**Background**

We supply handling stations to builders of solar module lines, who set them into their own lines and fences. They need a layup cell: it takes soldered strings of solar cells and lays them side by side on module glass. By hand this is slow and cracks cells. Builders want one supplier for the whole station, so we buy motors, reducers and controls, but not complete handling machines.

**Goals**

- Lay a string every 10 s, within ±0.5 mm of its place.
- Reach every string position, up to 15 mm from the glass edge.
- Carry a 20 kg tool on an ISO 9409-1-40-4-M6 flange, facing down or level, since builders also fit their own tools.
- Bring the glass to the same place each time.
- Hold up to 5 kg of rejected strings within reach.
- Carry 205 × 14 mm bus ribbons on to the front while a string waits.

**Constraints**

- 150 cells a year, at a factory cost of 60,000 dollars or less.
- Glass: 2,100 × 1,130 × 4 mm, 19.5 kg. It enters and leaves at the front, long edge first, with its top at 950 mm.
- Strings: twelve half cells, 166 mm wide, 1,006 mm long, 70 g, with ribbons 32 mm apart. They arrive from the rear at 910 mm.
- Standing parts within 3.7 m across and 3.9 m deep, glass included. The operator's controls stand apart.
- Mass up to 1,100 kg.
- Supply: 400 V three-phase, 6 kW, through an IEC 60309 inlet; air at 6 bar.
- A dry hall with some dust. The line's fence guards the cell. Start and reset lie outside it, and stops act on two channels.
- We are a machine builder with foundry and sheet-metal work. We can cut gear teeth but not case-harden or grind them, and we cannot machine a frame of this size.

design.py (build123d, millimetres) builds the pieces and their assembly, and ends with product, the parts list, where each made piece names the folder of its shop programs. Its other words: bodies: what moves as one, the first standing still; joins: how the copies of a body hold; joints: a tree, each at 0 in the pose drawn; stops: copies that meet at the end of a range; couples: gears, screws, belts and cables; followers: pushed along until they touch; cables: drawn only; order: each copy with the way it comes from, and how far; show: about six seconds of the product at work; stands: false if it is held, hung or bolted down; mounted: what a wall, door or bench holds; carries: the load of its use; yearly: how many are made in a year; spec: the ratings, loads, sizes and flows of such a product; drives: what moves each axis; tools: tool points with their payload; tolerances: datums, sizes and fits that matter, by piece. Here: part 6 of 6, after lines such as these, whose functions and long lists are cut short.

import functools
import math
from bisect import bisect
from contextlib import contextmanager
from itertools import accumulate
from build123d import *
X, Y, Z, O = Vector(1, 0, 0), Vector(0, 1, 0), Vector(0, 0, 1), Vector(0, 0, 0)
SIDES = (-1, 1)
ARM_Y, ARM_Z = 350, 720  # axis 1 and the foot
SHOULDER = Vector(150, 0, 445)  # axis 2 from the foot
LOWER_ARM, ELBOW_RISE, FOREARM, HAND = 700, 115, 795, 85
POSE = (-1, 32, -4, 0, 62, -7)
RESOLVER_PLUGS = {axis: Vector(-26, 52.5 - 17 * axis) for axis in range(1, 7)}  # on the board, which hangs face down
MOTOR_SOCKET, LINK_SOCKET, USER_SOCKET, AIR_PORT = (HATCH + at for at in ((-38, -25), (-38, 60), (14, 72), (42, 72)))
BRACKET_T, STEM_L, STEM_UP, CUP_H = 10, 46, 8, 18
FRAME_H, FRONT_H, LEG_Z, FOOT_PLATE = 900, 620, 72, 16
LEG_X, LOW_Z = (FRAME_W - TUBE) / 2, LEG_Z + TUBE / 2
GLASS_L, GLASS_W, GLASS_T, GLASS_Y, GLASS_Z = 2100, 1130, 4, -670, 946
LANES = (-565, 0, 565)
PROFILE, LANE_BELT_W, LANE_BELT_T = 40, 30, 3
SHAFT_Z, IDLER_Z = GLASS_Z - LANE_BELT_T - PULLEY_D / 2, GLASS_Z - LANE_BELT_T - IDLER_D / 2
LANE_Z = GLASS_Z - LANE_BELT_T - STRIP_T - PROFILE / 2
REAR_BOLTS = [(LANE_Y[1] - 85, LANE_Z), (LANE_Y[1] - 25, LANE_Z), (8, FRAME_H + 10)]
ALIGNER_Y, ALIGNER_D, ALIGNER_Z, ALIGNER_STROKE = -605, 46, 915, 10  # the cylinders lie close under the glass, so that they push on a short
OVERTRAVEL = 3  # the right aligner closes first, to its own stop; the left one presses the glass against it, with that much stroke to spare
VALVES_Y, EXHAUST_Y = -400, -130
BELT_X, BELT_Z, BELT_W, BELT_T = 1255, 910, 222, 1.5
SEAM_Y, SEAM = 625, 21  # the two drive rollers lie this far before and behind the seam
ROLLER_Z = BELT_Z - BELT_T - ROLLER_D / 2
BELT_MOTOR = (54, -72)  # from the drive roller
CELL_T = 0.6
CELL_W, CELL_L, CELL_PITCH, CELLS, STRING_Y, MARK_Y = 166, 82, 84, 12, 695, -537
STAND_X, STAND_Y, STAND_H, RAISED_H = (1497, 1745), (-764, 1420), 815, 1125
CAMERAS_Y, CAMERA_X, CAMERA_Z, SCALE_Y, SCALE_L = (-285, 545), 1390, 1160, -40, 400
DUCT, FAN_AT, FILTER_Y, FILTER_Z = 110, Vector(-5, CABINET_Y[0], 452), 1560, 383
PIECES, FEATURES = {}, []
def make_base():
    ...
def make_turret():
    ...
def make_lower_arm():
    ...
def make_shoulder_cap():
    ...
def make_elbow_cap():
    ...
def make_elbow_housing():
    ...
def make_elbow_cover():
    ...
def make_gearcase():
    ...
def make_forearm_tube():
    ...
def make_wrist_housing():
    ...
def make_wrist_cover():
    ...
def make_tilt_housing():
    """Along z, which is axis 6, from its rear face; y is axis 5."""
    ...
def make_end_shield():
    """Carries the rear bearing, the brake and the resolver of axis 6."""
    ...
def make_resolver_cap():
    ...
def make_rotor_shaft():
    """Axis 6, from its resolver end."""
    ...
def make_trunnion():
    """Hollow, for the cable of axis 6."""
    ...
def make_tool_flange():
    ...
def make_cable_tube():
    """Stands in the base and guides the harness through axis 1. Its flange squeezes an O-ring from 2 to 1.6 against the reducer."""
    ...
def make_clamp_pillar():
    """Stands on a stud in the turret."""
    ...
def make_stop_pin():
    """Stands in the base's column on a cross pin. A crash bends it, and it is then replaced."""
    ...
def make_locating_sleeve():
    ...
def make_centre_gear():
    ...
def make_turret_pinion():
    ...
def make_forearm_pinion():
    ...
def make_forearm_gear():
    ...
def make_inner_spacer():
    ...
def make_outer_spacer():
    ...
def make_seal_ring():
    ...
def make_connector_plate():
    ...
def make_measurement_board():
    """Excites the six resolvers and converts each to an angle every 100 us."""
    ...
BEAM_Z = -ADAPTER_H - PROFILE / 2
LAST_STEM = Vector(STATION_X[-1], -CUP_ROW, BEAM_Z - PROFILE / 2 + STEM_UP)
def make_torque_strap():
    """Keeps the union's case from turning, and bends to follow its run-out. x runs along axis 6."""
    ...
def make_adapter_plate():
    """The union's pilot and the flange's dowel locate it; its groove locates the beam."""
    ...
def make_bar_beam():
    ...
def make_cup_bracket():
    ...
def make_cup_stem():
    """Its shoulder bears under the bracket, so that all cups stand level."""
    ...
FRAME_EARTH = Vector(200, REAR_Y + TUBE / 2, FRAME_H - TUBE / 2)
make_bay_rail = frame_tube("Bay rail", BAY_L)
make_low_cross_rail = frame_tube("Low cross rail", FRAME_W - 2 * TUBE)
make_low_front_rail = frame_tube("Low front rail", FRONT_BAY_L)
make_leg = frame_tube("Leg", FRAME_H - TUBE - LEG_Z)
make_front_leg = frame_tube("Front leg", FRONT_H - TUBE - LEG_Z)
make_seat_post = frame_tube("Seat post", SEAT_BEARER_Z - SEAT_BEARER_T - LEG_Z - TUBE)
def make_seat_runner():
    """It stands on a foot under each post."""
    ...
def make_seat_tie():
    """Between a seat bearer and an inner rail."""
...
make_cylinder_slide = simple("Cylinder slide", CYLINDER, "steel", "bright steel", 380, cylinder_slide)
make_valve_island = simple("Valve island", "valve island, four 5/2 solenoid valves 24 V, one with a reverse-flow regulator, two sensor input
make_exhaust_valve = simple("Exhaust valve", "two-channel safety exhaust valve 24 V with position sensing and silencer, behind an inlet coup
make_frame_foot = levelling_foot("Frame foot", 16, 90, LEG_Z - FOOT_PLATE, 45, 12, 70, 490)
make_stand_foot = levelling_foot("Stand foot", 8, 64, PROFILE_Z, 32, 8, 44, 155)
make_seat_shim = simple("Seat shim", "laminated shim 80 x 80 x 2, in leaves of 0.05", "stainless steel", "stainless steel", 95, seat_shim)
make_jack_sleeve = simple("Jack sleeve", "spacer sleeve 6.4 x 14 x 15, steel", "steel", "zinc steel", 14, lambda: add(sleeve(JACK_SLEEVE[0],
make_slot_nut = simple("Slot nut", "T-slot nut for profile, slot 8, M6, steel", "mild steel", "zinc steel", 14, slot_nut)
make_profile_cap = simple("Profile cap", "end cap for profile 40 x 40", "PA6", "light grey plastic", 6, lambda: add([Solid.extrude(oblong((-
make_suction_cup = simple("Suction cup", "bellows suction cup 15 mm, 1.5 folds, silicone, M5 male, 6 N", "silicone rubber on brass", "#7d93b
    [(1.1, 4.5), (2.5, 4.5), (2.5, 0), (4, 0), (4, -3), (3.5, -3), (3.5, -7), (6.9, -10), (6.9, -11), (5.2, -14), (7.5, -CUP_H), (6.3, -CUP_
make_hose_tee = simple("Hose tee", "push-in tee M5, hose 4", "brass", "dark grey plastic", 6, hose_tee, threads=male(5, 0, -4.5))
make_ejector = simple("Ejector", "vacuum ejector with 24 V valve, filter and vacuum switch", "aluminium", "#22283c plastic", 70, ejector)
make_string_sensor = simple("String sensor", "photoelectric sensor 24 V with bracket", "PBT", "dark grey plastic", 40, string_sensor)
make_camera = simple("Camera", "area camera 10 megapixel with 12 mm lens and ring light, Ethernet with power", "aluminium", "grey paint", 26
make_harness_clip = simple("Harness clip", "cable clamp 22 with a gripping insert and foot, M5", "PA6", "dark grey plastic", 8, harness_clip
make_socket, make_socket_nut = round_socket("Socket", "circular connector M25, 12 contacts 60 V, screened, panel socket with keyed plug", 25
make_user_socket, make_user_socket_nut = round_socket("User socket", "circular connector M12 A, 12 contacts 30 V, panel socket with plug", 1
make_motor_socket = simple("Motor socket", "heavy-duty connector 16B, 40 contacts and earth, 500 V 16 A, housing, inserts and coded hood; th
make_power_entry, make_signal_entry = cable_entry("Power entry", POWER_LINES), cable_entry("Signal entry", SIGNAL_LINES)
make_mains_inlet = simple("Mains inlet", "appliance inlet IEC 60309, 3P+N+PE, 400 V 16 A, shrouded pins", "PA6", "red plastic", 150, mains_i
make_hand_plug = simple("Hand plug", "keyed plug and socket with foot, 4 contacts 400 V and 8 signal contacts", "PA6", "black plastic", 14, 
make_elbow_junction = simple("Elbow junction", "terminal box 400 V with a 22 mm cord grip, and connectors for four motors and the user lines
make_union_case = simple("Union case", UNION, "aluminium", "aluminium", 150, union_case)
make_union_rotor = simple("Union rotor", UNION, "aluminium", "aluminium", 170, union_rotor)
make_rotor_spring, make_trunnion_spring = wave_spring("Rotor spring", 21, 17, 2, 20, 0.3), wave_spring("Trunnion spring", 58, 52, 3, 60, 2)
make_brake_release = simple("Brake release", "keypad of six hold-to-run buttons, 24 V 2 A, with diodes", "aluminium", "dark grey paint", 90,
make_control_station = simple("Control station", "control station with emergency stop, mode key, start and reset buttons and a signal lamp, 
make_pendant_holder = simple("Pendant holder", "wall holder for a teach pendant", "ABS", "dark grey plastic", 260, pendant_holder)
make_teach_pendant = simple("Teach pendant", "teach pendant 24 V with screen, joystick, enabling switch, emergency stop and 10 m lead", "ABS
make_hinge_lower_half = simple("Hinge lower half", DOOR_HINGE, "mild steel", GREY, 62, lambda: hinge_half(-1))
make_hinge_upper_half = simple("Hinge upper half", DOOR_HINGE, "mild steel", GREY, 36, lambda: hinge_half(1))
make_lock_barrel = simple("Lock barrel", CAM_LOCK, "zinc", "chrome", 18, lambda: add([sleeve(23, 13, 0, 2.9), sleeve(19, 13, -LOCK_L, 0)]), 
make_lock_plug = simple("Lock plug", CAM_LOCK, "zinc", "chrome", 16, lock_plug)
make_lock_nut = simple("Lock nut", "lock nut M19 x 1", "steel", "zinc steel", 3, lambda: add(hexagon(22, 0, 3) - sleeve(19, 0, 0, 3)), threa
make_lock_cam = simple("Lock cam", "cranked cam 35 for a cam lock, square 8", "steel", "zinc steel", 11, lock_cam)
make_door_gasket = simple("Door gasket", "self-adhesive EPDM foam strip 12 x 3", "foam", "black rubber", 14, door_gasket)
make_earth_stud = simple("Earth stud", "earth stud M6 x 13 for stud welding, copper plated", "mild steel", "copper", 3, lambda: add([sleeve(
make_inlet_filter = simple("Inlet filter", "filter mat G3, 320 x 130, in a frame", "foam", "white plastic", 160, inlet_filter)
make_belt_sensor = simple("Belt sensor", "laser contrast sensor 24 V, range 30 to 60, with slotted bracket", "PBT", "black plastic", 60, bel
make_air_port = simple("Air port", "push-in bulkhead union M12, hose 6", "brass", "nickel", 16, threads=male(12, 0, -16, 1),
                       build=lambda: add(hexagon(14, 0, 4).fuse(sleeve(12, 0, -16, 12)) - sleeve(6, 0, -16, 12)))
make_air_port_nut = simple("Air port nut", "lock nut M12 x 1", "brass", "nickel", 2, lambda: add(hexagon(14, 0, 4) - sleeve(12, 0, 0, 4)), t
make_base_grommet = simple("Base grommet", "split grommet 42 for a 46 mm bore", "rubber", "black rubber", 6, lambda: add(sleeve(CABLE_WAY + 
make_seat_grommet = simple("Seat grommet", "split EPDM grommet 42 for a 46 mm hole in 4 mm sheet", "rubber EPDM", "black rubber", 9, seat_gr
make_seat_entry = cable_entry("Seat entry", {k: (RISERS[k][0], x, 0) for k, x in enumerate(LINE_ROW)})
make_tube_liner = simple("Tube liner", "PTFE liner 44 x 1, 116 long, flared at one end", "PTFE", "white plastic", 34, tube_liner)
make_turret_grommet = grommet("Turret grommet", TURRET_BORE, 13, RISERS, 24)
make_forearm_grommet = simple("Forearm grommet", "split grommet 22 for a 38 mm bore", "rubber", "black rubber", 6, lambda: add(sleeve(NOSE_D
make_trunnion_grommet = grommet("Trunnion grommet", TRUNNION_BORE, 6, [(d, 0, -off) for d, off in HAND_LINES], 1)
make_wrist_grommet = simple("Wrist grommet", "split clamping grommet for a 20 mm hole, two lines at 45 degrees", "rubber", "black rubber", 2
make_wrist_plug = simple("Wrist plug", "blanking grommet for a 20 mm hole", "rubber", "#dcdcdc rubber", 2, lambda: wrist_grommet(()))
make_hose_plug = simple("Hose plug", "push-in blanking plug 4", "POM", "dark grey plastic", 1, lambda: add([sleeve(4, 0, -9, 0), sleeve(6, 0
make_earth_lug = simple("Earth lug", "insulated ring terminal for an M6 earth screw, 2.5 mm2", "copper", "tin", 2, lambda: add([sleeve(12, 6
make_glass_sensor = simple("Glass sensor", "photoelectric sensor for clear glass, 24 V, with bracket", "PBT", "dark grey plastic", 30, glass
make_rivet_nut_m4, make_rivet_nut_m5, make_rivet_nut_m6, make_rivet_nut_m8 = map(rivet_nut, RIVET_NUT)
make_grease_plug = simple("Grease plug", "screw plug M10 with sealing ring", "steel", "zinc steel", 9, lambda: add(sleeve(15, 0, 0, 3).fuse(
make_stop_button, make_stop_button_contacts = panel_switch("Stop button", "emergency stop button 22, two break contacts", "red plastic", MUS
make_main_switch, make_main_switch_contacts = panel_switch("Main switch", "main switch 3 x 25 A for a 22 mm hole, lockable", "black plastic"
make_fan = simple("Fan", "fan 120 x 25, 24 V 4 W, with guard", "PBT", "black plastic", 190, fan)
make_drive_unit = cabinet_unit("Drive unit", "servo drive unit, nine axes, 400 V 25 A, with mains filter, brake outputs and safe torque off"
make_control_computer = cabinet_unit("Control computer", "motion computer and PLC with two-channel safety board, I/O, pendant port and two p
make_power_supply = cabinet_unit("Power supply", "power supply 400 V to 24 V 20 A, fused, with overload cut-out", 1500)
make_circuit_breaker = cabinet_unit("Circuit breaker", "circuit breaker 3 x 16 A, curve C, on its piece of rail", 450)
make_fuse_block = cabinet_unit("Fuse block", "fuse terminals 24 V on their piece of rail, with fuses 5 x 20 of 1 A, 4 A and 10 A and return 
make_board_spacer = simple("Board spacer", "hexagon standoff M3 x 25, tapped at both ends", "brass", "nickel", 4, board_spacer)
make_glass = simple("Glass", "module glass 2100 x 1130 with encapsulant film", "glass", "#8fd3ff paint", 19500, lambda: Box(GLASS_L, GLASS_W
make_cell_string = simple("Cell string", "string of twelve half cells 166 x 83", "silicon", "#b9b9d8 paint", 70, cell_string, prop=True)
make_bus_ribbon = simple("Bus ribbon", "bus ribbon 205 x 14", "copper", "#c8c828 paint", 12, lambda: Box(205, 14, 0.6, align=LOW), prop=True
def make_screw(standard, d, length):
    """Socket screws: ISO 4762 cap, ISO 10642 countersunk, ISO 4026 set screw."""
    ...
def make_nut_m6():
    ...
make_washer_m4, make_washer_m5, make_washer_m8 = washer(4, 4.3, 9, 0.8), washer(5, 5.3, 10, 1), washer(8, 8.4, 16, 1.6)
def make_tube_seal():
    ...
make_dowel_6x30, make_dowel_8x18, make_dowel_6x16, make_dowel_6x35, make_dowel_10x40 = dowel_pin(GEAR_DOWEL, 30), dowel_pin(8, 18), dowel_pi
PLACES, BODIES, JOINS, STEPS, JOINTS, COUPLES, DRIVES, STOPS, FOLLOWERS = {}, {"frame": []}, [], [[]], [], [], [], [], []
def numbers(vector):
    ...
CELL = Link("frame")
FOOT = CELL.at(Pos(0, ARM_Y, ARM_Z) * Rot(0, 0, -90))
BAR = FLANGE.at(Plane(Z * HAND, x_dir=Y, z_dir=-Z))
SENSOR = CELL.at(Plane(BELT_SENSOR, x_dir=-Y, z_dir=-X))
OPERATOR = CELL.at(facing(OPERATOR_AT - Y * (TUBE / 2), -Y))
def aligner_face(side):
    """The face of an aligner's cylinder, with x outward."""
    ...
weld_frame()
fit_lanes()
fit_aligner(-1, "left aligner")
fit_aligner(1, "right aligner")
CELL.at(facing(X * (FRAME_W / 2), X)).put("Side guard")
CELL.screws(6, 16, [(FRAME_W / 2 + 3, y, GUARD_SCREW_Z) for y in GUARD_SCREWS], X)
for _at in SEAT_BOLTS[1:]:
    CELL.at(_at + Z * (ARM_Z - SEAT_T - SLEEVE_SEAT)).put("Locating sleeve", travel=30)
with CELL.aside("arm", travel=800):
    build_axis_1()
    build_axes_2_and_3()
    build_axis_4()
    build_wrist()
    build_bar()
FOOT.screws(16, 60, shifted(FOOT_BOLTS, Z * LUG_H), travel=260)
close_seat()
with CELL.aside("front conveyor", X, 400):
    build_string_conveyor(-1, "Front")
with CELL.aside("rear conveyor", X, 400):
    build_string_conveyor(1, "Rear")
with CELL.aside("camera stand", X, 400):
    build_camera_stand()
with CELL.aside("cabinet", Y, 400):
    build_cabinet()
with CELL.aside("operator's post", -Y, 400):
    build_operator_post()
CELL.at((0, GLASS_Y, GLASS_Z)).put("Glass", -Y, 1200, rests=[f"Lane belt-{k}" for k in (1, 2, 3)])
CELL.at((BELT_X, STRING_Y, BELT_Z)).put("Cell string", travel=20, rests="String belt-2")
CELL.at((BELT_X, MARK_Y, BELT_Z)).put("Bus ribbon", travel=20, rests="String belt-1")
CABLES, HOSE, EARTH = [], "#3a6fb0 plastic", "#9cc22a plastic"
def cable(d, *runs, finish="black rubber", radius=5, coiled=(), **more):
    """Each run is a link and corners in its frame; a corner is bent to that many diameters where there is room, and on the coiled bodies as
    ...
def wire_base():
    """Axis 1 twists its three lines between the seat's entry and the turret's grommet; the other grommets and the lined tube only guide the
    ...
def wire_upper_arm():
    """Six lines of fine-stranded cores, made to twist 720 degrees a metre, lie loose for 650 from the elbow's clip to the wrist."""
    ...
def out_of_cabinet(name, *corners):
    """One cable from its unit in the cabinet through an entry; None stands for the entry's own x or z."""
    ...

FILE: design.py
def wire_cell():
    for d, start, at, plug, y in ((22, CABINET_MOTORS, MOTOR_SOCKET, 80, 1050), (10, CABINET_LINK, LINK_SOCKET, 40, 1010), (7, CABINET_USER, USER_SOCKET, 45, 970)):
        end, rise = FOOT.point(at + Z * (3 + plug)), Z * (3 * d + 32)
        cable(d, (CELL, start - Y * plug, (start.X, y, start.Z), (end.X, 880, end.Z + rise.Z), end + rise, end), radius=3.5)
    motor_z, sensor_y = SHAFT_Z + 11, REAR_BOLTS[0][0] + 22
    for k, (name, *rest) in enumerate((("gearmotor", (-1005, -930, 600), (-780, -930, motor_z), (LANES[0] - 115, -930, motor_z)), ("valves", (-993, VALVES_Y, 630), (30 - LEG_X, VALVES_Y, 630)),
                                       ("glass sensor", (34, -120, 870), (34, sensor_y, 870), (34, sensor_y, LANE_Z - 16)),
                                       ("exhaust valve", (-967, EXHAUST_Y - 12, 690), (28 - LEG_X, EXHAUST_Y - 12, 690)))):
        x, y, z, drop = 250 + 10 * k, -12 - 10 * k, 165 + 10 * k, (1480, 1400, 1360, 1320)[k]
        out_of_cabinet(name, (None, drop, None), (x, drop, z), (x, y, z), (rest[0][0], y, z), (rest[0][0], y, rest[0][2]), *rest)
    for k, (side, name) in enumerate(zip(SIDES, ("front belt", "rear belt"))):
        y, z, x, back = SEAM_Y + side * (SEAM + BELT_MOTOR[0]), ROLLER_Z + BELT_MOTOR[1], 1110 + 14 * k, 1262 + 14 * k
        out_of_cabinet(name, (None, back + 270, None), (420 + 14 * k, back + 270, None), (420 + 14 * k, back, None), (420 + 14 * k, back, 805), (x, back, 805), (x, y, 805), (BELT_X - 62.5, y, z))
    sensor = SENSOR.at(SENSOR_HEAD).point(SENSOR_PLUG)
    out_of_cabinet("belt sensor", (None, 1248, None), (None, 1248, 830), (1106, 1248, 830), (1106, sensor.Y, 830), (1106, sensor.Y, sensor.Z), sensor)
    for k, (y, name) in enumerate(zip(CAMERAS_Y, ("front camera", "rear camera"))):
        x, back = STAND_X[0] + 25 + 8 * (1 - k), 1290 + 8 * k
        out_of_cabinet(name, (None, back, None), (None, back, 840), (x, back, 840), (x, back, 1075 + 8 * k), (x, y + 70, 1075 + 8 * k), (x, y + 70, 1140), (CAMERA_X, y + 70, 1140), (CAMERA_X, y + 18, 1140))
    station, pendant = OPERATOR.point(STATION + STATION_GLAND - Z * 14), OPERATOR.point(PENDANT + (76, 180, 32))
    for k, (name, *rise) in enumerate((("station", (station.X, station.Y + 170, 4), station + Y * 170, station), ("pendant", (pendant.X + 60, pendant.Y, 4), pendant + X * 60, pendant))):
        x, y = 372 + 14 * k, 1570 + 15 * k  # along the floor, under the frame
        out_of_cabinet(name, (None, y, None), (x, y, None), (x, y, 4), (x, 1310 - 14 * k, 4), (14 * k, 1310 - 14 * k, 4), (14 * k, -1200 - 14 * k, 4), (rise[0][0], -1200 - 14 * k, 4), *rise)
    for side in SIDES:
        for k in SIDES:  # one hose opens the aligner, the other closes it
            port, x = Vector(28 - LEG_X, VALVES_Y + side * 30, 660 + 6 * k), 915 + 6 * k
            across = [(-x - 30, -10 - 4 * k, 810 + 6 * k), (x, -10 - 4 * k, 810 + 6 * k)] if side > 0 else []
            end = aligner_face(side).point((-CYLINDER_L, 8 * k, 0))
            cable(6, (CELL, port, (-x - 30 * (side > 0), port.Y, port.Z), *across, (side * x, end.Y, end.Z), end), finish=HOSE)
        port, end, x = Vector(28 - LEG_X, VALVES_Y + side * 30, 645), aligner_face(side).point(CYLINDER_SENSOR), 935
        across = [(-x - 22, -26, 780), (x, -26, 780)] if side > 0 else []
        cable(3, (CELL, port, (-x - 22 * (side > 0), port.Y, port.Z), *across, (side * x, end.Y, end.Z), end))
    air = FOOT.point(AIR_PORT + Z * 15)
    cable(8, (CELL, (18 - LEG_X, EXHAUST_Y - 85, FRONT_H + 10), (18 - LEG_X, VALVES_Y + 85, FRONT_H + 10)), finish=HOSE)
    cable(6, (CELL, (28 - LEG_X, EXHAUST_Y + 22, 660), (-980, EXHAUST_Y + 22, 660), (-980, -55, 660), (-980, -55, 208), (295, -55, 208), (295, 840, 208), (110, 840, 640), (110, 840, 935), (110, air.Y, 935), (air.X, air.Y, 935), air), finish=HOSE, radius=3.1)
    start, end = lug_end(SHELL_EARTH, -Y), lug_end(FRAME_EARTH, Y)
    cable(4, (CELL, start, start + X * 40, end + X * 40, end), finish=EARTH)


def lug_end(at, way):
    return at + X * 21.5 + way * 3


def wire_cabinet():
    (drives, (_, deep, high)), (computer, (_, long, tall)), (supply, _), (breaker, _), (fuses, _) = CABINET_UNITS.values()
    front, roof, top = drives.Y + deep, drives.Z + high / 2, computer.Z + tall / 2
    inlet, switch, stop = MAINS_INLET - X * 25, MAIN_SWITCH - X * 26, STOP_BUTTON - X * 50
    cable(12, (CELL, inlet, inlet - X * 45, (inlet.X - 45, inlet.Y, 550), (switch.X, switch.Y, 590), switch - Z * 27), radius=3.1)
    cable(12, (CELL, switch - X * 24, (breaker.X, switch.Y, switch.Z), (breaker.X, switch.Y, breaker.Z + 35), breaker + (0, 75, 35)), radius=3.5)
    cable(12, (CELL, breaker + (0, 75, -35), breaker + (0, 160, -35), (-110, front - 30, roof)), radius=3.5)
    cable(6, (CELL, breaker + (15, 45, 55), supply + (0, 45, -55)))
    mains, strap, door = *[lug_end(at, Y) for at in PANEL_EARTHS], lug_end(DOOR_EARTH - Y * 0.8, -Y)
    cable(4, (CELL, inlet - Z * 16, (240, inlet.Y, inlet.Z - 16), (240, inlet.Y, mains.Z), (-85, inlet.Y, mains.Z), (-85, mains.Y, mains.Z), mains), finish=EARTH)
    cable(4, (CELL, strap, strap + X * 45, (strap.X + 45, 2000, strap.Z), (strap.X + 45, 2060, 200)), (CELL.at(body="door"), door + (45, -8, 0), door), finish=EARTH)
    cable(8, (CELL, supply + (40, 40, 10), (fuses.X - 15, fuses.Y + 40, supply.Z + 10), fuses + (-15, 40, 30)), radius=3.5)
    cable(5, (CELL, fuses + (30, 40, -20), (computer.X - 65, fuses.Y + 40, fuses.Z - 20)))
    cable(3, (CELL, fuses + (0, 30, -30), FAN_AT + Y * 40, FAN_AT))
    cable(7, (CELL, fuses + (20, 48, -30), (fuses.X + 20, fuses.Y + 48, roof)))
    cable(5, (CELL, stop, (stop.X - 85, stop.Y, stop.Z), (stop.X - 85, computer.Y + 180, stop.Z), (stop.X - 85, computer.Y + 180, top)))
    cable(6, (CELL, computer + Vector(0, long / 2, -tall / 2), (computer.X, computer.Y + long / 2, roof)))
    for d, start, back in ((22, CABINET_MOTORS + Y * 22, 80), (10, CABINET_LINK + Y * 16, 45)):
        cable(d, (CELL, start, (start.X, front + back, start.Z), (start.X, front + back, roof - 40), (start.X, front, roof - 40)), radius=3.2)
    cable(7, (CELL, CABINET_USER + Y * 16, CABINET_USER + Y * 60, (CABINET_USER.X, CABINET_USER.Y + 60, top)), radius=4)


wire_base()
wire_upper_arm()
wire_cell()
wire_cabinet()


# ---------------------------------------------------------------- the show
def reach(x, y, z, heading, roll=0):
    """Joint moves that bring the cups, pointing down, to a place; heading is the bar's, from the cell's x."""
    drop = HAND - BEAM_Z + PROFILE / 2 + STEM_L - STEM_UP + CUP_H
    out, up = math.hypot(x, y - ARM_Y) - SHOULDER.X, z + drop - ARM_Z - SHOULDER.Z
    span, fore = math.hypot(out, up), math.hypot(FOREARM, ELBOW_RISE)
    corner = lambda a, b, c: math.degrees(math.acos((a * a + b * b - c * c) / (2 * a * b)))
    swing = math.degrees(math.atan2(x, ARM_Y - y))
    lean = 90 - math.degrees(math.atan2(up, out)) - corner(LOWER_ARM, span, fore)
    bend = 90 + math.degrees(math.atan2(ELBOW_RISE, FOREARM)) - corner(LOWER_ARM, fore, span)
    return {f"axis {k + 1}": round(angle - POSE[k], 3) for k, angle in enumerate((swing, lean, bend, roll, 90 - lean - bend, swing - heading))}


PICK, LAY = (BELT_X, STRING_Y + ((CELLS - 1) * CELL_PITCH + CELL_L) / 2), (-500, GLASS_Y + 300)
# The arm holds the string's outer edge under both cameras, 100 below their lenses. They measure its place and skew on the bar, and the lay is corrected by that
LOOK = (CAMERA_X - CELL_W / 2, sum(CAMERAS_Y) / 2, BELT_Z + 15)
BELTS = {"front belt": 1080, "rear belt": 1080, "glass conveyor": -120}  # the string comes forward to its sensor, and the glass goes back to its stops
SHOW = [
    {"move": {**reach(*PICK, 1380, 90), **BELTS, "left aligner": ALIGNER_STROKE - OVERTRAVEL, "right aligner": ALIGNER_STROKE}, "seconds": 1.3},
    {"move": {**reach(*PICK, BELT_Z + CELL_T + 0.05, 90), "right aligner": 0}, "seconds": 0.6},
    {"move": {**reach(*PICK, 1000, 90), "left aligner": 0}, "seconds": 0.3},
    {"move": reach(BELT_X - 30, 650, 1000, 90), "seconds": 0.4},
    {"move": reach(BELT_X - 30, LOOK[1], 990, 90), "seconds": 0.4},
    {"move": reach(*LOOK, 90), "seconds": 0.4},
    {"move": reach(BELT_X - 60, LOOK[1], 1000, 90), "seconds": 0.3},
    {"move": reach(850, -250, 1400, 45, 45), "seconds": 0.7},
    {"move": reach(*LAY, 1150, 0), "seconds": 1},
    {"move": reach(*LAY, GLASS_Z + GLASS_T + CELL_T, 0), "seconds": 0.5},
    {"move": reach(*LAY, 1150, 0), "seconds": 0.3},
    {"move": {f"axis {k}": 0 for k in range(1, 7)}, "seconds": 0.7},
]


if __name__ == "__main__":
    assembly = Compound(children=[
        *[at * make_low_cross_rail() for at in PLACES["Low cross rail"]],  # Low cross rail
        *[at * make_leg() for at in PLACES["Leg"]],  # Leg
        *[at * make_front_leg() for at in PLACES["Front leg"]],  # Front leg
        *[at * make_rear_rail() for at in PLACES["Rear rail"]],  # Rear rail
        *[at * make_middle_rail() for at in PLACES["Middle rail"]],  # Middle rail
        *[at * make_front_rail() for at in PLACES["Front rail"]],  # Front rail
        *[at * make_rail_cap() for at in PLACES["Rail cap"]],  # Rail cap
        *[at * make_foot_plate() for at in PLACES["Foot plate"]],  # Foot plate
        *[at * make_low_front_rail() for at in PLACES["Low front rail"]],  # Low front rail
        *[at * make_left_front_rail() for at in PLACES["Left front rail"]],  # Left front rail
        *[at * make_bay_rail() for at in PLACES["Bay rail"]],  # Bay rail
        *[at * make_seat_runner() for at in PLACES["Seat runner"]],  # Seat runner
        *[at * make_seat_post() for at in PLACES["Seat post"]],  # Seat post
        *[at * make_aligner_post() for at in PLACES["Aligner post"]],  # Aligner post
        *[at * make_aligner_bracket() for at in PLACES["Aligner bracket"]],  # Aligner bracket
        *[at * make_right_front_rail() for at in PLACES["Right front rail"]],  # Right front rail
        *[at * make_seat_bearer() for at in PLACES["Seat bearer"]],  # Seat bearer
        *[at * make_seat_tie() for at in PLACES["Seat tie"]],  # Seat tie
        *[at * make_tray_arm() for at in PLACES["Tray arm"]],  # Tray arm
        *[at * make_rivet_nut_m5() for at in PLACES["Rivet nut M5"]],  # Rivet nut M5
        *[at * make_rivet_nut_m6() for at in PLACES["Rivet nut M6"]],  # Rivet nut M6
        *[at * make_earth_lug() for at in PLACES["Earth lug"]],  # Earth lug
        *[at * make_screw("ISO4762", 6, 16) for at in PLACES["Screw M6x16"]],  # Screw M6x16
        *[at * make_frame_foot() for at in PLACES["Frame foot"]],  # Frame foot
        *[at * make_seat_shim() for at in PLACES["Seat shim"]],  # Seat shim
        *[at * make_seat_plate() for at in PLACES["Seat plate"]],  # Seat plate
        *[at * make_screw("ISO4762", 12, 45) for at in PLACES["Screw M12x45"]],  # Screw M12x45
        *[at * make_tray() for at in PLACES["Tray"]],  # Tray
        *[at * make_screw("ISO10642", 5, 25) for at in PLACES["Countersunk screw M5x25"]],  # Countersunk screw M5x25
        *[at * make_valve_island() for at in PLACES["Valve island"]],  # Valve island
        *[at * make_exhaust_valve() for at in PLACES["Exhaust valve"]],  # Exhaust valve
        *[at * make_screw("ISO4762", 6, 35) for at in PLACES["Screw M6x35"]],  # Screw M6x35
        *[at * make_lane_post() for at in PLACES["Lane post"]],  # Lane post
        *[at * make_screw("ISO4762", 8, 20) for at in PLACES["Screw M8x20"]],  # Screw M8x20
        *[at * make_lane_foot() for at in PLACES["Lane foot"]],  # Lane foot
        *[at * make_screw("ISO4762", 6, 25) for at in PLACES["Screw M6x25"]],  # Screw M6x25
        *[at * make_lane_rail() for at in PLACES["Lane rail"]],  # Lane rail
        *[at * make_slot_nut() for at in PLACES["Slot nut"]],  # Slot nut
        *[at * make_wear_strip() for at in PLACES["Wear strip"]],  # Wear strip
        *[at * make_screw("ISO10642", 6, 16) for at in PLACES["Countersunk screw M6x16"]],  # Countersunk screw M6x16
        *[at * make_front_cheek() for at in PLACES["Front cheek"]],  # Front cheek
        *[at * make_rear_cheek() for at in PLACES["Rear cheek"]],  # Rear cheek
        *[at * make_lane_axle() for at in PLACES["Lane axle"]],  # Lane axle
        *[at * make_lane_idler() for at in PLACES["Lane idler"]],  # Lane idler
        *[at * make_bearing_6001_outer() for at in PLACES["Bearing 6001 outer"]],  # Bearing 6001 outer
        *[at * make_bearing_6001_inner() for at in PLACES["Bearing 6001 inner"]],  # Bearing 6001 inner
        *[at * make_glass_stop() for at in PLACES["Glass stop"]],  # Glass stop
        *[at * make_screw("ISO4026", 6, 40) for at in PLACES["Set screw M6x40"]],  # Set screw M6x40
        *[at * make_nut_m6() for at in PLACES["Nut M6"]],  # Nut M6
        *[at * make_jack_block() for at in PLACES["Jack block"]],  # Jack block
        *[at * make_screw("ISO4762", 5, 25) for at in PLACES["Screw M5x25"]],  # Screw M5x25
        *[at * make_jack_sleeve() for at in PLACES["Jack sleeve"]],  # Jack sleeve
        *[at * make_screw("ISO4762", 6, 70) for at in PLACES["Screw M6x70"]],  # Screw M6x70
        *[at * make_screw("ISO4762", 6, 60) for at in PLACES["Screw M6x60"]],  # Screw M6x60
        *[at * make_screw("ISO4762", 6, 90) for at in PLACES["Screw M6x90"]],  # Screw M6x90
        *[at * make_lane_pulley() for at in PLACES["Lane pulley"]],  # Lane pulley
        *[at * make_key() for at in PLACES["Key"]],  # Key
        *[at * make_glass_sensor() for at in PLACES["Glass sensor"]],  # Glass sensor
        *[at * make_bearing_unit() for at in PLACES["Bearing unit"]],  # Bearing unit
        *[at * make_bearing_unit_ring() for at in PLACES["Bearing unit ring"]],  # Bearing unit ring
        *[at * make_screw("ISO4762", 10, 25) for at in PLACES["Screw M10x25"]],  # Screw M10x25
        *[at * make_lane_shaft() for at in PLACES["Lane shaft"]],  # Lane shaft
        *[at * make_screw("ISO4026", 6, 6) for at in PLACES["Set screw M6x6"]],  # Set screw M6x6
        *[at * make_gearmotor() for at in PLACES["Gearmotor"]],  # Gearmotor
        *[at * make_gearmotor_sleeve() for at in PLACES["Gearmotor sleeve"]],  # Gearmotor sleeve
        *[at * make_screw("ISO4026", 8, 16) for at in PLACES["Set screw M8x16"]],  # Set screw M8x16
        *[at * make_lane_belt() for at in PLACES["Lane belt"]],  # Lane belt
        *[at * make_cylinder() for at in PLACES["Cylinder"]],  # Cylinder
        *[at * make_cylinder_slide() for at in PLACES["Cylinder slide"]],  # Cylinder slide
        *[at * make_screw("ISO4762", 5, 45) for at in PLACES["Screw M5x45"]],  # Screw M5x45
        *[at * make_puck_block() for at in PLACES["Puck block"]],  # Puck block
        *[at * make_aligner_puck() for at in PLACES["Aligner puck"]],  # Aligner puck
        *[at * make_washer_m8() for at in PLACES["Washer M8"]],  # Washer M8
        *[at * make_screw("ISO4762", 8, 30) for at in PLACES["Screw M8x30"]],  # Screw M8x30
        *[at * make_side_guard() for at in PLACES["Side guard"]],  # Side guard
        *[at * make_locating_sleeve() for at in PLACES["Locating sleeve"]],  # Locating sleeve
        *[at * make_base() for at in PLACES["Base"]],  # Base
        *[at * make_base_grommet() for at in PLACES["Base grommet"]],  # Base grommet
        *[at * make_cable_tube() for at in PLACES["Cable tube"]],  # Cable tube
        *[at * make_tube_liner() for at in PLACES["Tube liner"]],  # Tube liner
        *[at * make_tube_seal() for at in PLACES["Tube seal"]],  # Tube seal
        *[at * make_stop_pin() for at in PLACES["Stop pin"]],  # Stop pin
        *[at * make_dowel_10x40() for at in PLACES["Dowel 10x40"]],  # Dowel 10x40
        *[at * make_turret() for at in PLACES["Turret"]],  # Turret
        *[at * make_turret_seal() for at in PLACES["Turret seal"]],  # Turret seal
        *[at * make_turret_grommet() for at in PLACES["Turret grommet"]],  # Turret grommet
        *[at * make_screw("ISO4026", 8, 20) for at in PLACES["Set screw M8x20"]],  # Set screw M8x20
        *[at * make_clamp_pillar() for at in PLACES["Clamp pillar"]],  # Clamp pillar
        *[at * make_harness_clip() for at in PLACES["Harness clip"]],  # Harness clip
        *[at * make_screw("ISO4762", 5, 10) for at in PLACES["Screw M5x10"]],  # Screw M5x10
        *[at * make_grease_plug() for at in PLACES["Grease plug"]],  # Grease plug
        *[at * make_reducer_1_case() for at in PLACES["Reducer 1 case"]],  # Reducer 1 case
        *[at * make_reducer_1_seal() for at in PLACES["Reducer 1 seal"]],  # Reducer 1 seal
        *[at * make_reducer_1_bearings() for at in PLACES["Reducer 1 bearings"]],  # Reducer 1 bearings
        *[at * make_reducer_1_discs() for at in PLACES["Reducer 1 discs"]],  # Reducer 1 discs
        *[at * make_reducer_1_output() for at in PLACES["Reducer 1 output"]],  # Reducer 1 output
        *[at * make_reducer_1_input() for at in PLACES["Reducer 1 input"]],  # Reducer 1 input

        *[at * make_screw("ISO4762", 10, 40) for at in PLACES["Screw M10x40"]],  # Screw M10x40
        *[at * make_centre_gear() for at in PLACES["Centre gear"]],  # Centre gear
        *[at * make_large_motor_case() for at in PLACES["Large motor case"]],  # Large motor case
        *[at * make_large_motor_stator() for at in PLACES["Large motor stator"]],  # Large motor stator
        *[at * make_large_motor_brake() for at in PLACES["Large motor brake"]],  # Large motor brake
        *[at * make_large_motor_resolver() for at in PLACES["Large motor resolver"]],  # Large motor resolver
        *[at * make_large_motor_rotor() for at in PLACES["Large motor rotor"]],  # Large motor rotor
        *[at * make_screw("ISO4762", 8, 25) for at in PLACES["Screw M8x25"]],  # Screw M8x25
        *[at * make_turret_pinion() for at in PLACES["Turret pinion"]],  # Turret pinion
        *[at * make_screw("ISO4762", 12, 35) for at in PLACES["Screw M12x35"]],  # Screw M12x35
        *[at * make_connector_plate() for at in PLACES["Connector plate"]],  # Connector plate
        *[at * make_rivet_nut_m4() for at in PLACES["Rivet nut M4"]],  # Rivet nut M4
        *[at * make_motor_socket() for at in PLACES["Motor socket"]],  # Motor socket
        *[at * make_screw("ISO4762", 4, 12) for at in PLACES["Screw M4x12"]],  # Screw M4x12
        *[at * make_brake_release() for at in PLACES["Brake release"]],  # Brake release
        *[at * make_socket() for at in PLACES["Socket"]],  # Socket
        *[at * make_socket_nut() for at in PLACES["Socket nut"]],  # Socket nut
        *[at * make_user_socket() for at in PLACES["User socket"]],  # User socket
        *[at * make_user_socket_nut() for at in PLACES["User socket nut"]],  # User socket nut
        *[at * make_air_port() for at in PLACES["Air port"]],  # Air port
        *[at * make_air_port_nut() for at in PLACES["Air port nut"]],  # Air port nut
        *[at * make_board_spacer() for at in PLACES["Board spacer"]],  # Board spacer
        *[at * make_screw("ISO4762", 3, 8) for at in PLACES["Screw M3x8"]],  # Screw M3x8
        *[at * make_measurement_board() for at in PLACES["Measurement board"]],  # Measurement board
        *[at * make_reducer_2_case() for at in PLACES["Reducer 2 case"]],  # Reducer 2 case
        *[at * make_reducer_2_seal() for at in PLACES["Reducer 2 seal"]],  # Reducer 2 seal
        *[at * make_reducer_2_bearings() for at in PLACES["Reducer 2 bearings"]],  # Reducer 2 bearings
        *[at * make_reducer_2_discs() for at in PLACES["Reducer 2 discs"]],  # Reducer 2 discs
        *[at * make_reducer_2_output() for at in PLACES["Reducer 2 output"]],  # Reducer 2 output
        *[at * make_reducer_2_input() for at in PLACES["Reducer 2 input"]],  # Reducer 2 input
        *[at * make_screw("ISO4762", 8, 35) for at in PLACES["Screw M8x35"]],  # Screw M8x35
        *[at * make_dowel_8x18() for at in PLACES["Dowel 8x18"]],  # Dowel 8x18
        *[at * make_lower_arm() for at in PLACES["Lower arm"]],  # Lower arm
        *[at * make_stop_buffer() for at in PLACES["Stop buffer"]],  # Stop buffer
        *[at * make_screw("ISO4762", 12, 40) for at in PLACES["Screw M12x40"]],  # Screw M12x40
        *[at * make_shoulder_cap() for at in PLACES["Shoulder cap"]],  # Shoulder cap
        *[at * make_screw("ISO4762", 5, 12) for at in PLACES["Screw M5x12"]],  # Screw M5x12
        *[at * make_elbow_housing() for at in PLACES["Elbow housing"]],  # Elbow housing
        *[at * make_reducer_3_case() for at in PLACES["Reducer 3 case"]],  # Reducer 3 case
        *[at * make_reducer_3_seal() for at in PLACES["Reducer 3 seal"]],  # Reducer 3 seal
        *[at * make_reducer_3_bearings() for at in PLACES["Reducer 3 bearings"]],  # Reducer 3 bearings
        *[at * make_reducer_3_discs() for at in PLACES["Reducer 3 discs"]],  # Reducer 3 discs
        *[at * make_reducer_3_output() for at in PLACES["Reducer 3 output"]],  # Reducer 3 output
        *[at * make_reducer_3_input() for at in PLACES["Reducer 3 input"]],  # Reducer 3 input
        *[at * make_elbow_motor_case() for at in PLACES["Elbow motor case"]],  # Elbow motor case
        *[at * make_elbow_motor_stator() for at in PLACES["Elbow motor stator"]],  # Elbow motor stator
        *[at * make_elbow_motor_brake() for at in PLACES["Elbow motor brake"]],  # Elbow motor brake
        *[at * make_elbow_motor_resolver() for at in PLACES["Elbow motor resolver"]],  # Elbow motor resolver
        *[at * make_elbow_motor_rotor() for at in PLACES["Elbow motor rotor"]],  # Elbow motor rotor
        *[at * make_screw("ISO4762", 6, 20) for at in PLACES["Screw M6x20"]],  # Screw M6x20
        *[at * make_screw("ISO4762", 10, 30) for at in PLACES["Screw M10x30"]],  # Screw M10x30
        *[at * make_elbow_cap() for at in PLACES["Elbow cap"]],  # Elbow cap
        *[at * make_forearm_motor_case() for at in PLACES["Forearm motor case"]],  # Forearm motor case
        *[at * make_forearm_motor_stator() for at in PLACES["Forearm motor stator"]],  # Forearm motor stator
        *[at * make_forearm_motor_brake() for at in PLACES["Forearm motor brake"]],  # Forearm motor brake
        *[at * make_forearm_motor_resolver() for at in PLACES["Forearm motor resolver"]],  # Forearm motor resolver
        *[at * make_forearm_motor_shaft() for at in PLACES["Forearm motor shaft"]],  # Forearm motor shaft
        *[at * make_elbow_junction() for at in PLACES["Elbow junction"]],  # Elbow junction
        *[at * make_screw("ISO4762", 5, 16) for at in PLACES["Screw M5x16"]],  # Screw M5x16
        *[at * make_forearm_grommet() for at in PLACES["Forearm grommet"]],  # Forearm grommet
        *[at * make_gear_seal() for at in PLACES["Gear seal"]],  # Gear seal
        *[at * make_forearm_pinion() for at in PLACES["Forearm pinion"]],  # Forearm pinion
        *[at * make_dowel_6x16() for at in PLACES["Dowel 6x16"]],  # Dowel 6x16
        *[at * make_gearcase() for at in PLACES["Gearcase"]],  # Gearcase
        *[at * make_bearing_71912_outer() for at in PLACES["Bearing 71912 outer"]],  # Bearing 71912 outer
        *[at * make_bearing_71912_inner() for at in PLACES["Bearing 71912 inner"]],  # Bearing 71912 inner
        *[at * make_outer_spacer() for at in PLACES["Outer spacer"]],  # Outer spacer
        *[at * make_inner_spacer() for at in PLACES["Inner spacer"]],  # Inner spacer
        *[at * make_bearing_71913_outer() for at in PLACES["Bearing 71913 outer"]],  # Bearing 71913 outer
        *[at * make_bearing_71913_inner() for at in PLACES["Bearing 71913 inner"]],  # Bearing 71913 inner
        *[at * make_seal_ring() for at in PLACES["Seal ring"]],  # Seal ring
        *[at * make_screw("ISO4762", 5, 20) for at in PLACES["Screw M5x20"]],  # Screw M5x20
        *[at * make_forearm_seal() for at in PLACES["Forearm seal"]],  # Forearm seal
        *[at * make_forearm_tube() for at in PLACES["Forearm tube"]],  # Forearm tube
        *[at * make_seal_sleeve() for at in PLACES["Seal sleeve"]],  # Seal sleeve
        *[at * make_dowel_6x30() for at in PLACES["Dowel 6x30"]],  # Dowel 6x30
        *[at * make_forearm_gear() for at in PLACES["Forearm gear"]],  # Forearm gear
        *[at * make_screw("ISO4762", 5, 30) for at in PLACES["Screw M5x30"]],  # Screw M5x30
        *[at * make_screw("ISO4762", 8, 45) for at in PLACES["Screw M8x45"]],  # Screw M8x45
        *[at * make_elbow_cover() for at in PLACES["Elbow cover"]],  # Elbow cover
        *[at * make_wrist_housing() for at in PLACES["Wrist housing"]],  # Wrist housing
        *[at * make_tilt_housing() for at in PLACES["Tilt housing"]],  # Tilt housing
        *[at * make_bearing_6801_outer() for at in PLACES["Bearing 6801 outer"]],  # Bearing 6801 outer
        *[at * make_bearing_6801_inner() for at in PLACES["Bearing 6801 inner"]],  # Bearing 6801 inner
        *[at * make_hand_stator() for at in PLACES["Hand stator"]],  # Hand stator
        *[at * make_rotor_shaft() for at in PLACES["Rotor shaft"]],  # Rotor shaft
        *[at * make_hand_rotor() for at in PLACES["Hand rotor"]],  # Hand rotor
        *[at * make_end_shield() for at in PLACES["End shield"]],  # End shield
        *[at * make_rotor_spring() for at in PLACES["Rotor spring"]],  # Rotor spring
        *[at * make_hand_brake() for at in PLACES["Hand brake"]],  # Hand brake
        *[at * make_hand_brake_disc() for at in PLACES["Hand brake disc"]],  # Hand brake disc
        *[at * make_screw("ISO4762", 3, 10) for at in PLACES["Screw M3x10"]],  # Screw M3x10
        *[at * make_hand_resolver() for at in PLACES["Hand resolver"]],  # Hand resolver
        *[at * make_screw("ISO4762", 4, 10) for at in PLACES["Screw M4x10"]],  # Screw M4x10
        *[at * make_hand_resolver_rotor() for at in PLACES["Hand resolver rotor"]],  # Hand resolver rotor
        *[at * make_resolver_cap() for at in PLACES["Resolver cap"]],  # Resolver cap
        *[at * make_reducer_6_case() for at in PLACES["Reducer 6 case"]],  # Reducer 6 case
        *[at * make_reducer_6_output() for at in PLACES["Reducer 6 output"]],  # Reducer 6 output
        *[at * make_reducer_6_input() for at in PLACES["Reducer 6 input"]],  # Reducer 6 input
        *[at * make_screw("ISO4762", 3, 25) for at in PLACES["Screw M3x25"]],  # Screw M3x25
        *[at * make_tool_flange() for at in PLACES["Tool flange"]],  # Tool flange
        *[at * make_dowel_6x35() for at in PLACES["Dowel 6x35"]],  # Dowel 6x35
        *[at * make_reducer_5_case() for at in PLACES["Reducer 5 case"]],  # Reducer 5 case
        *[at * make_reducer_5_output() for at in PLACES["Reducer 5 output"]],  # Reducer 5 output
        *[at * make_reducer_5_input() for at in PLACES["Reducer 5 input"]],  # Reducer 5 input
        *[at * make_screw("ISO4762", 4, 16) for at in PLACES["Screw M4x16"]],  # Screw M4x16
        *[at * make_trunnion_spring() for at in PLACES["Trunnion spring"]],  # Trunnion spring
        *[at * make_trunnion() for at in PLACES["Trunnion"]],  # Trunnion
        *[at * make_bearing_6809_outer() for at in PLACES["Bearing 6809 outer"]],  # Bearing 6809 outer
        *[at * make_bearing_6809_inner() for at in PLACES["Bearing 6809 inner"]],  # Bearing 6809 inner
        *[at * make_trunnion_grommet() for at in PLACES["Trunnion grommet"]],  # Trunnion grommet
        *[at * make_screw("ISO4762", 4, 20) for at in PLACES["Screw M4x20"]],  # Screw M4x20
        *[at * make_wrist_motor_case() for at in PLACES["Wrist motor case"]],  # Wrist motor case
        *[at * make_wrist_motor_stator() for at in PLACES["Wrist motor stator"]],  # Wrist motor stator
        *[at * make_wrist_motor_brake() for at in PLACES["Wrist motor brake"]],  # Wrist motor brake
        *[at * make_wrist_motor_resolver() for at in PLACES["Wrist motor resolver"]],  # Wrist motor resolver
        *[at * make_wrist_motor_rotor() for at in PLACES["Wrist motor rotor"]],  # Wrist motor rotor
        *[at * make_washer_m4() for at in PLACES["Washer M4"]],  # Washer M4
        *[at * make_wrist_pulley() for at in PLACES["Wrist pulley"]],  # Wrist pulley
        *[at * make_screw("ISO4026", 3, 6) for at in PLACES["Set screw M3x6"]],  # Set screw M3x6
        *[at * make_hand_plug() for at in PLACES["Hand plug"]],  # Hand plug
        *[at * make_wrist_belt() for at in PLACES["Wrist belt"]],  # Wrist belt
        *[at * make_wrist_cover() for at in PLACES["Wrist cover"]],  # Wrist cover
        *[at * make_wrist_plug() for at in PLACES["Wrist plug"]],  # Wrist plug
        *[at * make_wrist_grommet() for at in PLACES["Wrist grommet"]],  # Wrist grommet
        *[at * make_union_case() for at in PLACES["Union case"]],  # Union case
        *[at * make_union_rotor() for at in PLACES["Union rotor"]],  # Union rotor
        *[at * make_torque_strap() for at in PLACES["Torque strap"]],  # Torque strap
        *[at * make_adapter_plate() for at in PLACES["Adapter plate"]],  # Adapter plate
        *[at * make_ejector() for at in PLACES["Ejector"]],  # Ejector
        *[at * make_screw("ISO4762", 6, 30) for at in PLACES["Screw M6x30"]],  # Screw M6x30
        *[at * make_bar_beam() for at in PLACES["Bar beam"]],  # Bar beam
        *[at * make_string_sensor() for at in PLACES["String sensor"]],  # String sensor
        *[at * make_cup_bracket() for at in PLACES["Cup bracket"]],  # Cup bracket
        *[at * make_cup_stem() for at in PLACES["Cup stem"]],  # Cup stem
        *[at * make_screw("ISO4026", 4, 8) for at in PLACES["Set screw M4x8"]],  # Set screw M4x8
        *[at * make_profile_cap() for at in PLACES["Profile cap"]],  # Profile cap
        *[at * make_suction_cup() for at in PLACES["Suction cup"]],  # Suction cup
        *[at * make_hose_tee() for at in PLACES["Hose tee"]],  # Hose tee
        *[at * make_hose_plug() for at in PLACES["Hose plug"]],  # Hose plug
        *[at * make_screw("ISO4762", 16, 60) for at in PLACES["Screw M16x60"]],  # Screw M16x60
        *[at * make_seat_entry() for at in PLACES["Seat entry"]],  # Seat entry
        *[at * make_seat_cover() for at in PLACES["Seat cover"]],  # Seat cover
        *[at * make_seat_grommet() for at in PLACES["Seat grommet"]],  # Seat grommet
        *[at * make_front_rung() for at in PLACES["Front rung"]],  # Front rung
        *[at * make_belt_leg() for at in PLACES["Belt leg"]],  # Belt leg
        *[at * make_front_bearer() for at in PLACES["Front bearer"]],  # Front bearer
        *[at * make_stand_foot() for at in PLACES["Stand foot"]],  # Stand foot
        *[at * make_slider_bed() for at in PLACES["Slider bed"]],  # Slider bed
        *[at * make_drive_roller() for at in PLACES["Drive roller"]],  # Drive roller
        *[at * make_belt_rail() for at in PLACES["Belt rail"]],  # Belt rail
        *[at * make_bearing_6901_outer() for at in PLACES["Bearing 6901 outer"]],  # Bearing 6901 outer
        *[at * make_bearing_6901_inner() for at in PLACES["Bearing 6901 inner"]],  # Bearing 6901 inner
        *[at * make_belt_axle() for at in PLACES["Belt axle"]],  # Belt axle
        *[at * make_belt_idler() for at in PLACES["Belt idler"]],  # Belt idler
        *[at * make_washer_m5() for at in PLACES["Washer M5"]],  # Washer M5
        *[at * make_string_belt() for at in PLACES["String belt"]],  # String belt
        *[at * make_motor_plate() for at in PLACES["Motor plate"]],  # Motor plate
        *[at * make_belt_motor_case() for at in PLACES["Belt motor case"]],  # Belt motor case
        *[at * make_belt_motor_stator() for at in PLACES["Belt motor stator"]],  # Belt motor stator
        *[at * make_belt_motor_brake() for at in PLACES["Belt motor brake"]],  # Belt motor brake
        *[at * make_belt_motor_resolver() for at in PLACES["Belt motor resolver"]],  # Belt motor resolver
        *[at * make_belt_motor_shaft() for at in PLACES["Belt motor shaft"]],  # Belt motor shaft
        *[at * make_motor_pulley() for at in PLACES["Motor pulley"]],  # Motor pulley
        *[at * make_screw("ISO4026", 4, 5) for at in PLACES["Set screw M4x5"]],  # Set screw M4x5
        *[at * make_roller_pulley() for at in PLACES["Roller pulley"]],  # Roller pulley
        *[at * make_screw("ISO4026", 4, 6) for at in PLACES["Set screw M4x6"]],  # Set screw M4x6
        *[at * make_roller_belt() for at in PLACES["Roller belt"]],  # Roller belt
        *[at * make_belt_guard() for at in PLACES["Belt guard"]],  # Belt guard
        *[at * make_screw("ISO4762", 4, 30) for at in PLACES["Screw M4x30"]],  # Screw M4x30
        *[at * make_screw("ISO4762", 5, 35) for at in PLACES["Screw M5x35"]],  # Screw M5x35
        *[at * make_rear_rung() for at in PLACES["Rear rung"]],  # Rear rung
        *[at * make_rear_bearer() for at in PLACES["Rear bearer"]],  # Rear bearer
        *[at * make_belt_sensor() for at in PLACES["Belt sensor"]],  # Belt sensor
        *[at * make_raised_rail() for at in PLACES["Raised rail"]],  # Raised rail
        *[at * make_middle_post() for at in PLACES["Middle post"]],  # Middle post
        *[at * make_screw("ISO4762", 8, 90) for at in PLACES["Screw M8x90"]],  # Screw M8x90
        *[at * make_stand_tie() for at in PLACES["Stand tie"]],  # Stand tie
        *[at * make_raised_post() for at in PLACES["Raised post"]],  # Raised post
        *[at * make_stand_rung() for at in PLACES["Stand rung"]],  # Stand rung
        *[at * make_stand_leg() for at in PLACES["Stand leg"]],  # Stand leg
        *[at * make_stand_top() for at in PLACES["Stand top"]],  # Stand top
        *[at * make_rail_scale() for at in PLACES["Rail scale"]],  # Rail scale
        *[at * make_screw("ISO4762", 6, 12) for at in PLACES["Screw M6x12"]],  # Screw M6x12
        *[at * make_camera_saddle() for at in PLACES["Camera saddle"]],  # Camera saddle
        *[at * make_camera_post() for at in PLACES["Camera post"]],  # Camera post
        *[at * make_camera_arm() for at in PLACES["Camera arm"]],  # Camera arm
        *[at * make_camera() for at in PLACES["Camera"]],  # Camera
        *[at * make_screw("ISO4026", 6, 16) for at in PLACES["Set screw M6x16"]],  # Set screw M6x16
        *[at * make_cabinet_floor() for at in PLACES["Cabinet floor"]],  # Cabinet floor
        *[at * make_cabinet_shell() for at in PLACES["Cabinet shell"]],  # Cabinet shell
        *[at * make_mounting_panel() for at in PLACES["Mounting panel"]],  # Mounting panel
        *[at * make_filter_box() for at in PLACES["Filter box"]],  # Filter box
        *[at * make_filter_box_lid() for at in PLACES["Filter box lid"]],  # Filter box lid
        *[at * make_duct_lid() for at in PLACES["Duct lid"]],  # Duct lid
        *[at * make_cabinet_lid() for at in PLACES["Cabinet lid"]],  # Cabinet lid
        *[at * make_fan_hood() for at in PLACES["Fan hood"]],  # Fan hood
        *[at * make_door_sill() for at in PLACES["Door sill"]],  # Door sill
        *[at * make_hinge_lower_half() for at in PLACES["Hinge lower half"]],  # Hinge lower half
        *[at * make_rivet_nut_m8() for at in PLACES["Rivet nut M8"]],  # Rivet nut M8
        *[at * make_screw("ISO4762", 6, 8) for at in PLACES["Screw M6x8"]],  # Screw M6x8
        *[at * make_lifting_rail() for at in PLACES["Lifting rail"]],  # Lifting rail
        *[at * make_fan() for at in PLACES["Fan"]],  # Fan
        *[at * make_screw("ISO4762", 4, 35) for at in PLACES["Screw M4x35"]],  # Screw M4x35
        *[at * make_power_entry() for at in PLACES["Power entry"]],  # Power entry
        *[at * make_signal_entry() for at in PLACES["Signal entry"]],  # Signal entry
        *[at * make_drive_unit() for at in PLACES["Drive unit"]],  # Drive unit
        *[at * make_control_computer() for at in PLACES["Control computer"]],  # Control computer
        *[at * make_power_supply() for at in PLACES["Power supply"]],  # Power supply
        *[at * make_circuit_breaker() for at in PLACES["Circuit breaker"]],  # Circuit breaker
        *[at * make_fuse_block() for at in PLACES["Fuse block"]],  # Fuse block
        *[at * make_inlet_filter() for at in PLACES["Inlet filter"]],  # Inlet filter
        *[at * make_mains_inlet() for at in PLACES["Mains inlet"]],  # Mains inlet
        *[at * make_stop_button() for at in PLACES["Stop button"]],  # Stop button
        *[at * make_stop_button_contacts() for at in PLACES["Stop button contacts"]],  # Stop button contacts
        *[at * make_main_switch() for at in PLACES["Main switch"]],  # Main switch
        *[at * make_main_switch_contacts() for at in PLACES["Main switch contacts"]],  # Main switch contacts
        *[at * make_cabinet_door() for at in PLACES["Cabinet door"]],  # Cabinet door
        *[at * make_hinge_upper_half() for at in PLACES["Hinge upper half"]],  # Hinge upper half
        *[at * make_earth_stud() for at in PLACES["Earth stud"]],  # Earth stud
        *[at * make_door_gasket() for at in PLACES["Door gasket"]],  # Door gasket
        *[at * make_lock_plug() for at in PLACES["Lock plug"]],  # Lock plug
        *[at * make_lock_barrel() for at in PLACES["Lock barrel"]],  # Lock barrel
        *[at * make_lock_nut() for at in PLACES["Lock nut"]],  # Lock nut
        *[at * make_lock_cam() for at in PLACES["Lock cam"]],  # Lock cam
        *[at * make_screw("ISO4762", 4, 8) for at in PLACES["Screw M4x8"]],  # Screw M4x8
        *[at * make_post_foot() for at in PLACES["Post foot"]],  # Post foot
        *[at * make_operator_post() for at in PLACES["Operator post"]],  # Operator post
        *[at * make_operator_panel() for at in PLACES["Operator panel"]],  # Operator panel
        *[at * make_control_station() for at in PLACES["Control station"]],  # Control station
        *[at * make_pendant_holder() for at in PLACES["Pendant holder"]],  # Pendant holder
        *[at * make_teach_pendant() for at in PLACES["Teach pendant"]],  # Teach pendant
        *[at * make_glass() for at in PLACES["Glass"]],  # Glass
        *[at * make_cell_string() for at in PLACES["Cell string"]],  # Cell string

        *[at * make_bus_ribbon() for at in PLACES["Bus ribbon"]],  # Bus ribbon
    ])

product = {
    "name": "Solar cell string layup cell",
    "yearly": 150,
    "pieces": PIECES,
    "bodies": BODIES,
    "joins": JOINS,
    "joints": JOINTS,
    "stops": STOPS,
    "followers": FOLLOWERS,
    "couples": COUPLES,
    "tolerances": {"together": [["Forearm gear", "Forearm tube"]]},
    # Rated torques are the motor's times the ratio and the gearing's efficiency: 0.8, 0.85, 0.85, 0.9, 0.7 and 0.7, or the reducer's rating where that is less.
    "drives": DRIVES,
    "tools": [{"on": "Tool flange-1", "at": numbers(BAR.point()), "payload_kg": 20}],
    # Rails: 400 V three-phase from the mains inlet through the main switch and the 16 A breaker to the drive unit and the power supply;
    #   24 V 20 A from the power supply on 2.5 mm2 to the fuse block, which has three branches: 1 A for the fan (0.25 mm2); 10 A for the drive unit (1.5 mm2), whose brake outputs and
    #   feed to the measurement board each cut out at 2 A; 4 A for the computer (0.75 mm2), whose outputs to valves, sensors, cameras, station and pendant each cut out at 1 A.
    # Earth: from the inlet to a screw of its own on the panel, and on to the door's stud and the frame. Arm and conveyors have it through their motor cables.
    # Motors 1 to 6 and their brakes: drive unit, the two motor sockets (18 phases, 12 brake wires and earth on 40 contacts) and the 22 mm cable between them.
    #   Motors 1 and 2 (7 A, 20 A peak for under a second) have a 13 mm hybrid cable each (power, brake, resolver) through the cable tube.
    #   Motors 3 to 6 (3.5, 1.3, 0.9 and 0.7 A, three times that at peak): the 22 mm harness to the elbow's junction box, and from there a 10 mm hybrid cable to motor 3 and on to motor 4.
    #   Motors 5 and 6 each have a screened 5 mm cable (three phases, earth and the brake pair, 0.25 mm2) and a 4.5 mm cable (three screened resolver pairs).
    #   Motor 6's two are the hand's own leads from the trunnion on, and part at the hand plug under the right wrist cover.
    # Resolvers 1 to 6: their pairs branch off in the base to the measurement board, which takes 24 V and answers the drive unit at 10 kHz on RS-485 through the two M25 sockets.
    # Brake release: it takes 24 V from the M25 socket, and each button feeds one brake while it is held, with the drives off.
    # Ejector valves, vacuum switches and string sensors: the computer's I/O, the two user sockets, the harness, a 5 mm cable through the forearm, the union's slip rings, and 3 mm leads along the bar.
    # Power entry, to the drive unit: gearmotor (0.7 A), and the belt motors with their brakes and resolvers (1.1 A each).
    # Signal entry, to the computer: valve island with the aligners' two sensors, exhaust valve (two channels and its position sensors), glass sensor, belt sensor, the two cameras, control station and teach pendant.
    # Start, reset and the mode key are on the operator's post alone, outside the fence. The main switch only isolates: closing it starts nothing.
    # The stop buttons on cabinet, control station and pendant: two channels to the computer's safety board, which takes the torque off all nine drives, lets the brakes close and empties the aligners through the exhaust valve; the vacuum stays on.
    # Air: 6 bar from the exhaust valve's coupling; through that valve to the island and by two hoses to each aligner, and from ahead of it by one hose through the base, the harness, the forearm and the rotary union to the two ejectors; each draws on six cups.
    # The cell runs inside the line's fence, whose door switch and stop buttons at the working places are wired the same way. That fence guards the arm and the open flat belts, and is left out
    "cables": CABLES,
    "order": STEPS[0],
    "show": SHOW,
    "carries": [{"on": ["Tool flange-1"], "newtons": 200}, {"on": ["Tray-1"], "newtons": 50}],
    # Frame, conveyors, camera stand, cabinet and operator's post are anchored to the floor through their feet, which keeps them in line; the anchors are left out
    "stands": False,
    "mounted": [f"{name}-{k + 1}" for name in ("Frame foot", "Stand foot") for k in range(len(PLACES[name]))] + ["Post foot-1"],
    "spec": {"grams": 900000, "volts": 400, "watts": 6000,
             "flows": [{"of": "air", "bar": 0.6, "in": numbers(BAR.point(LAST_STEM - Z * (STEM_L + 12))), "out": numbers(BAR.point(LAST_STEM + (-11, 0, 10))), "bore": 2}]},
}
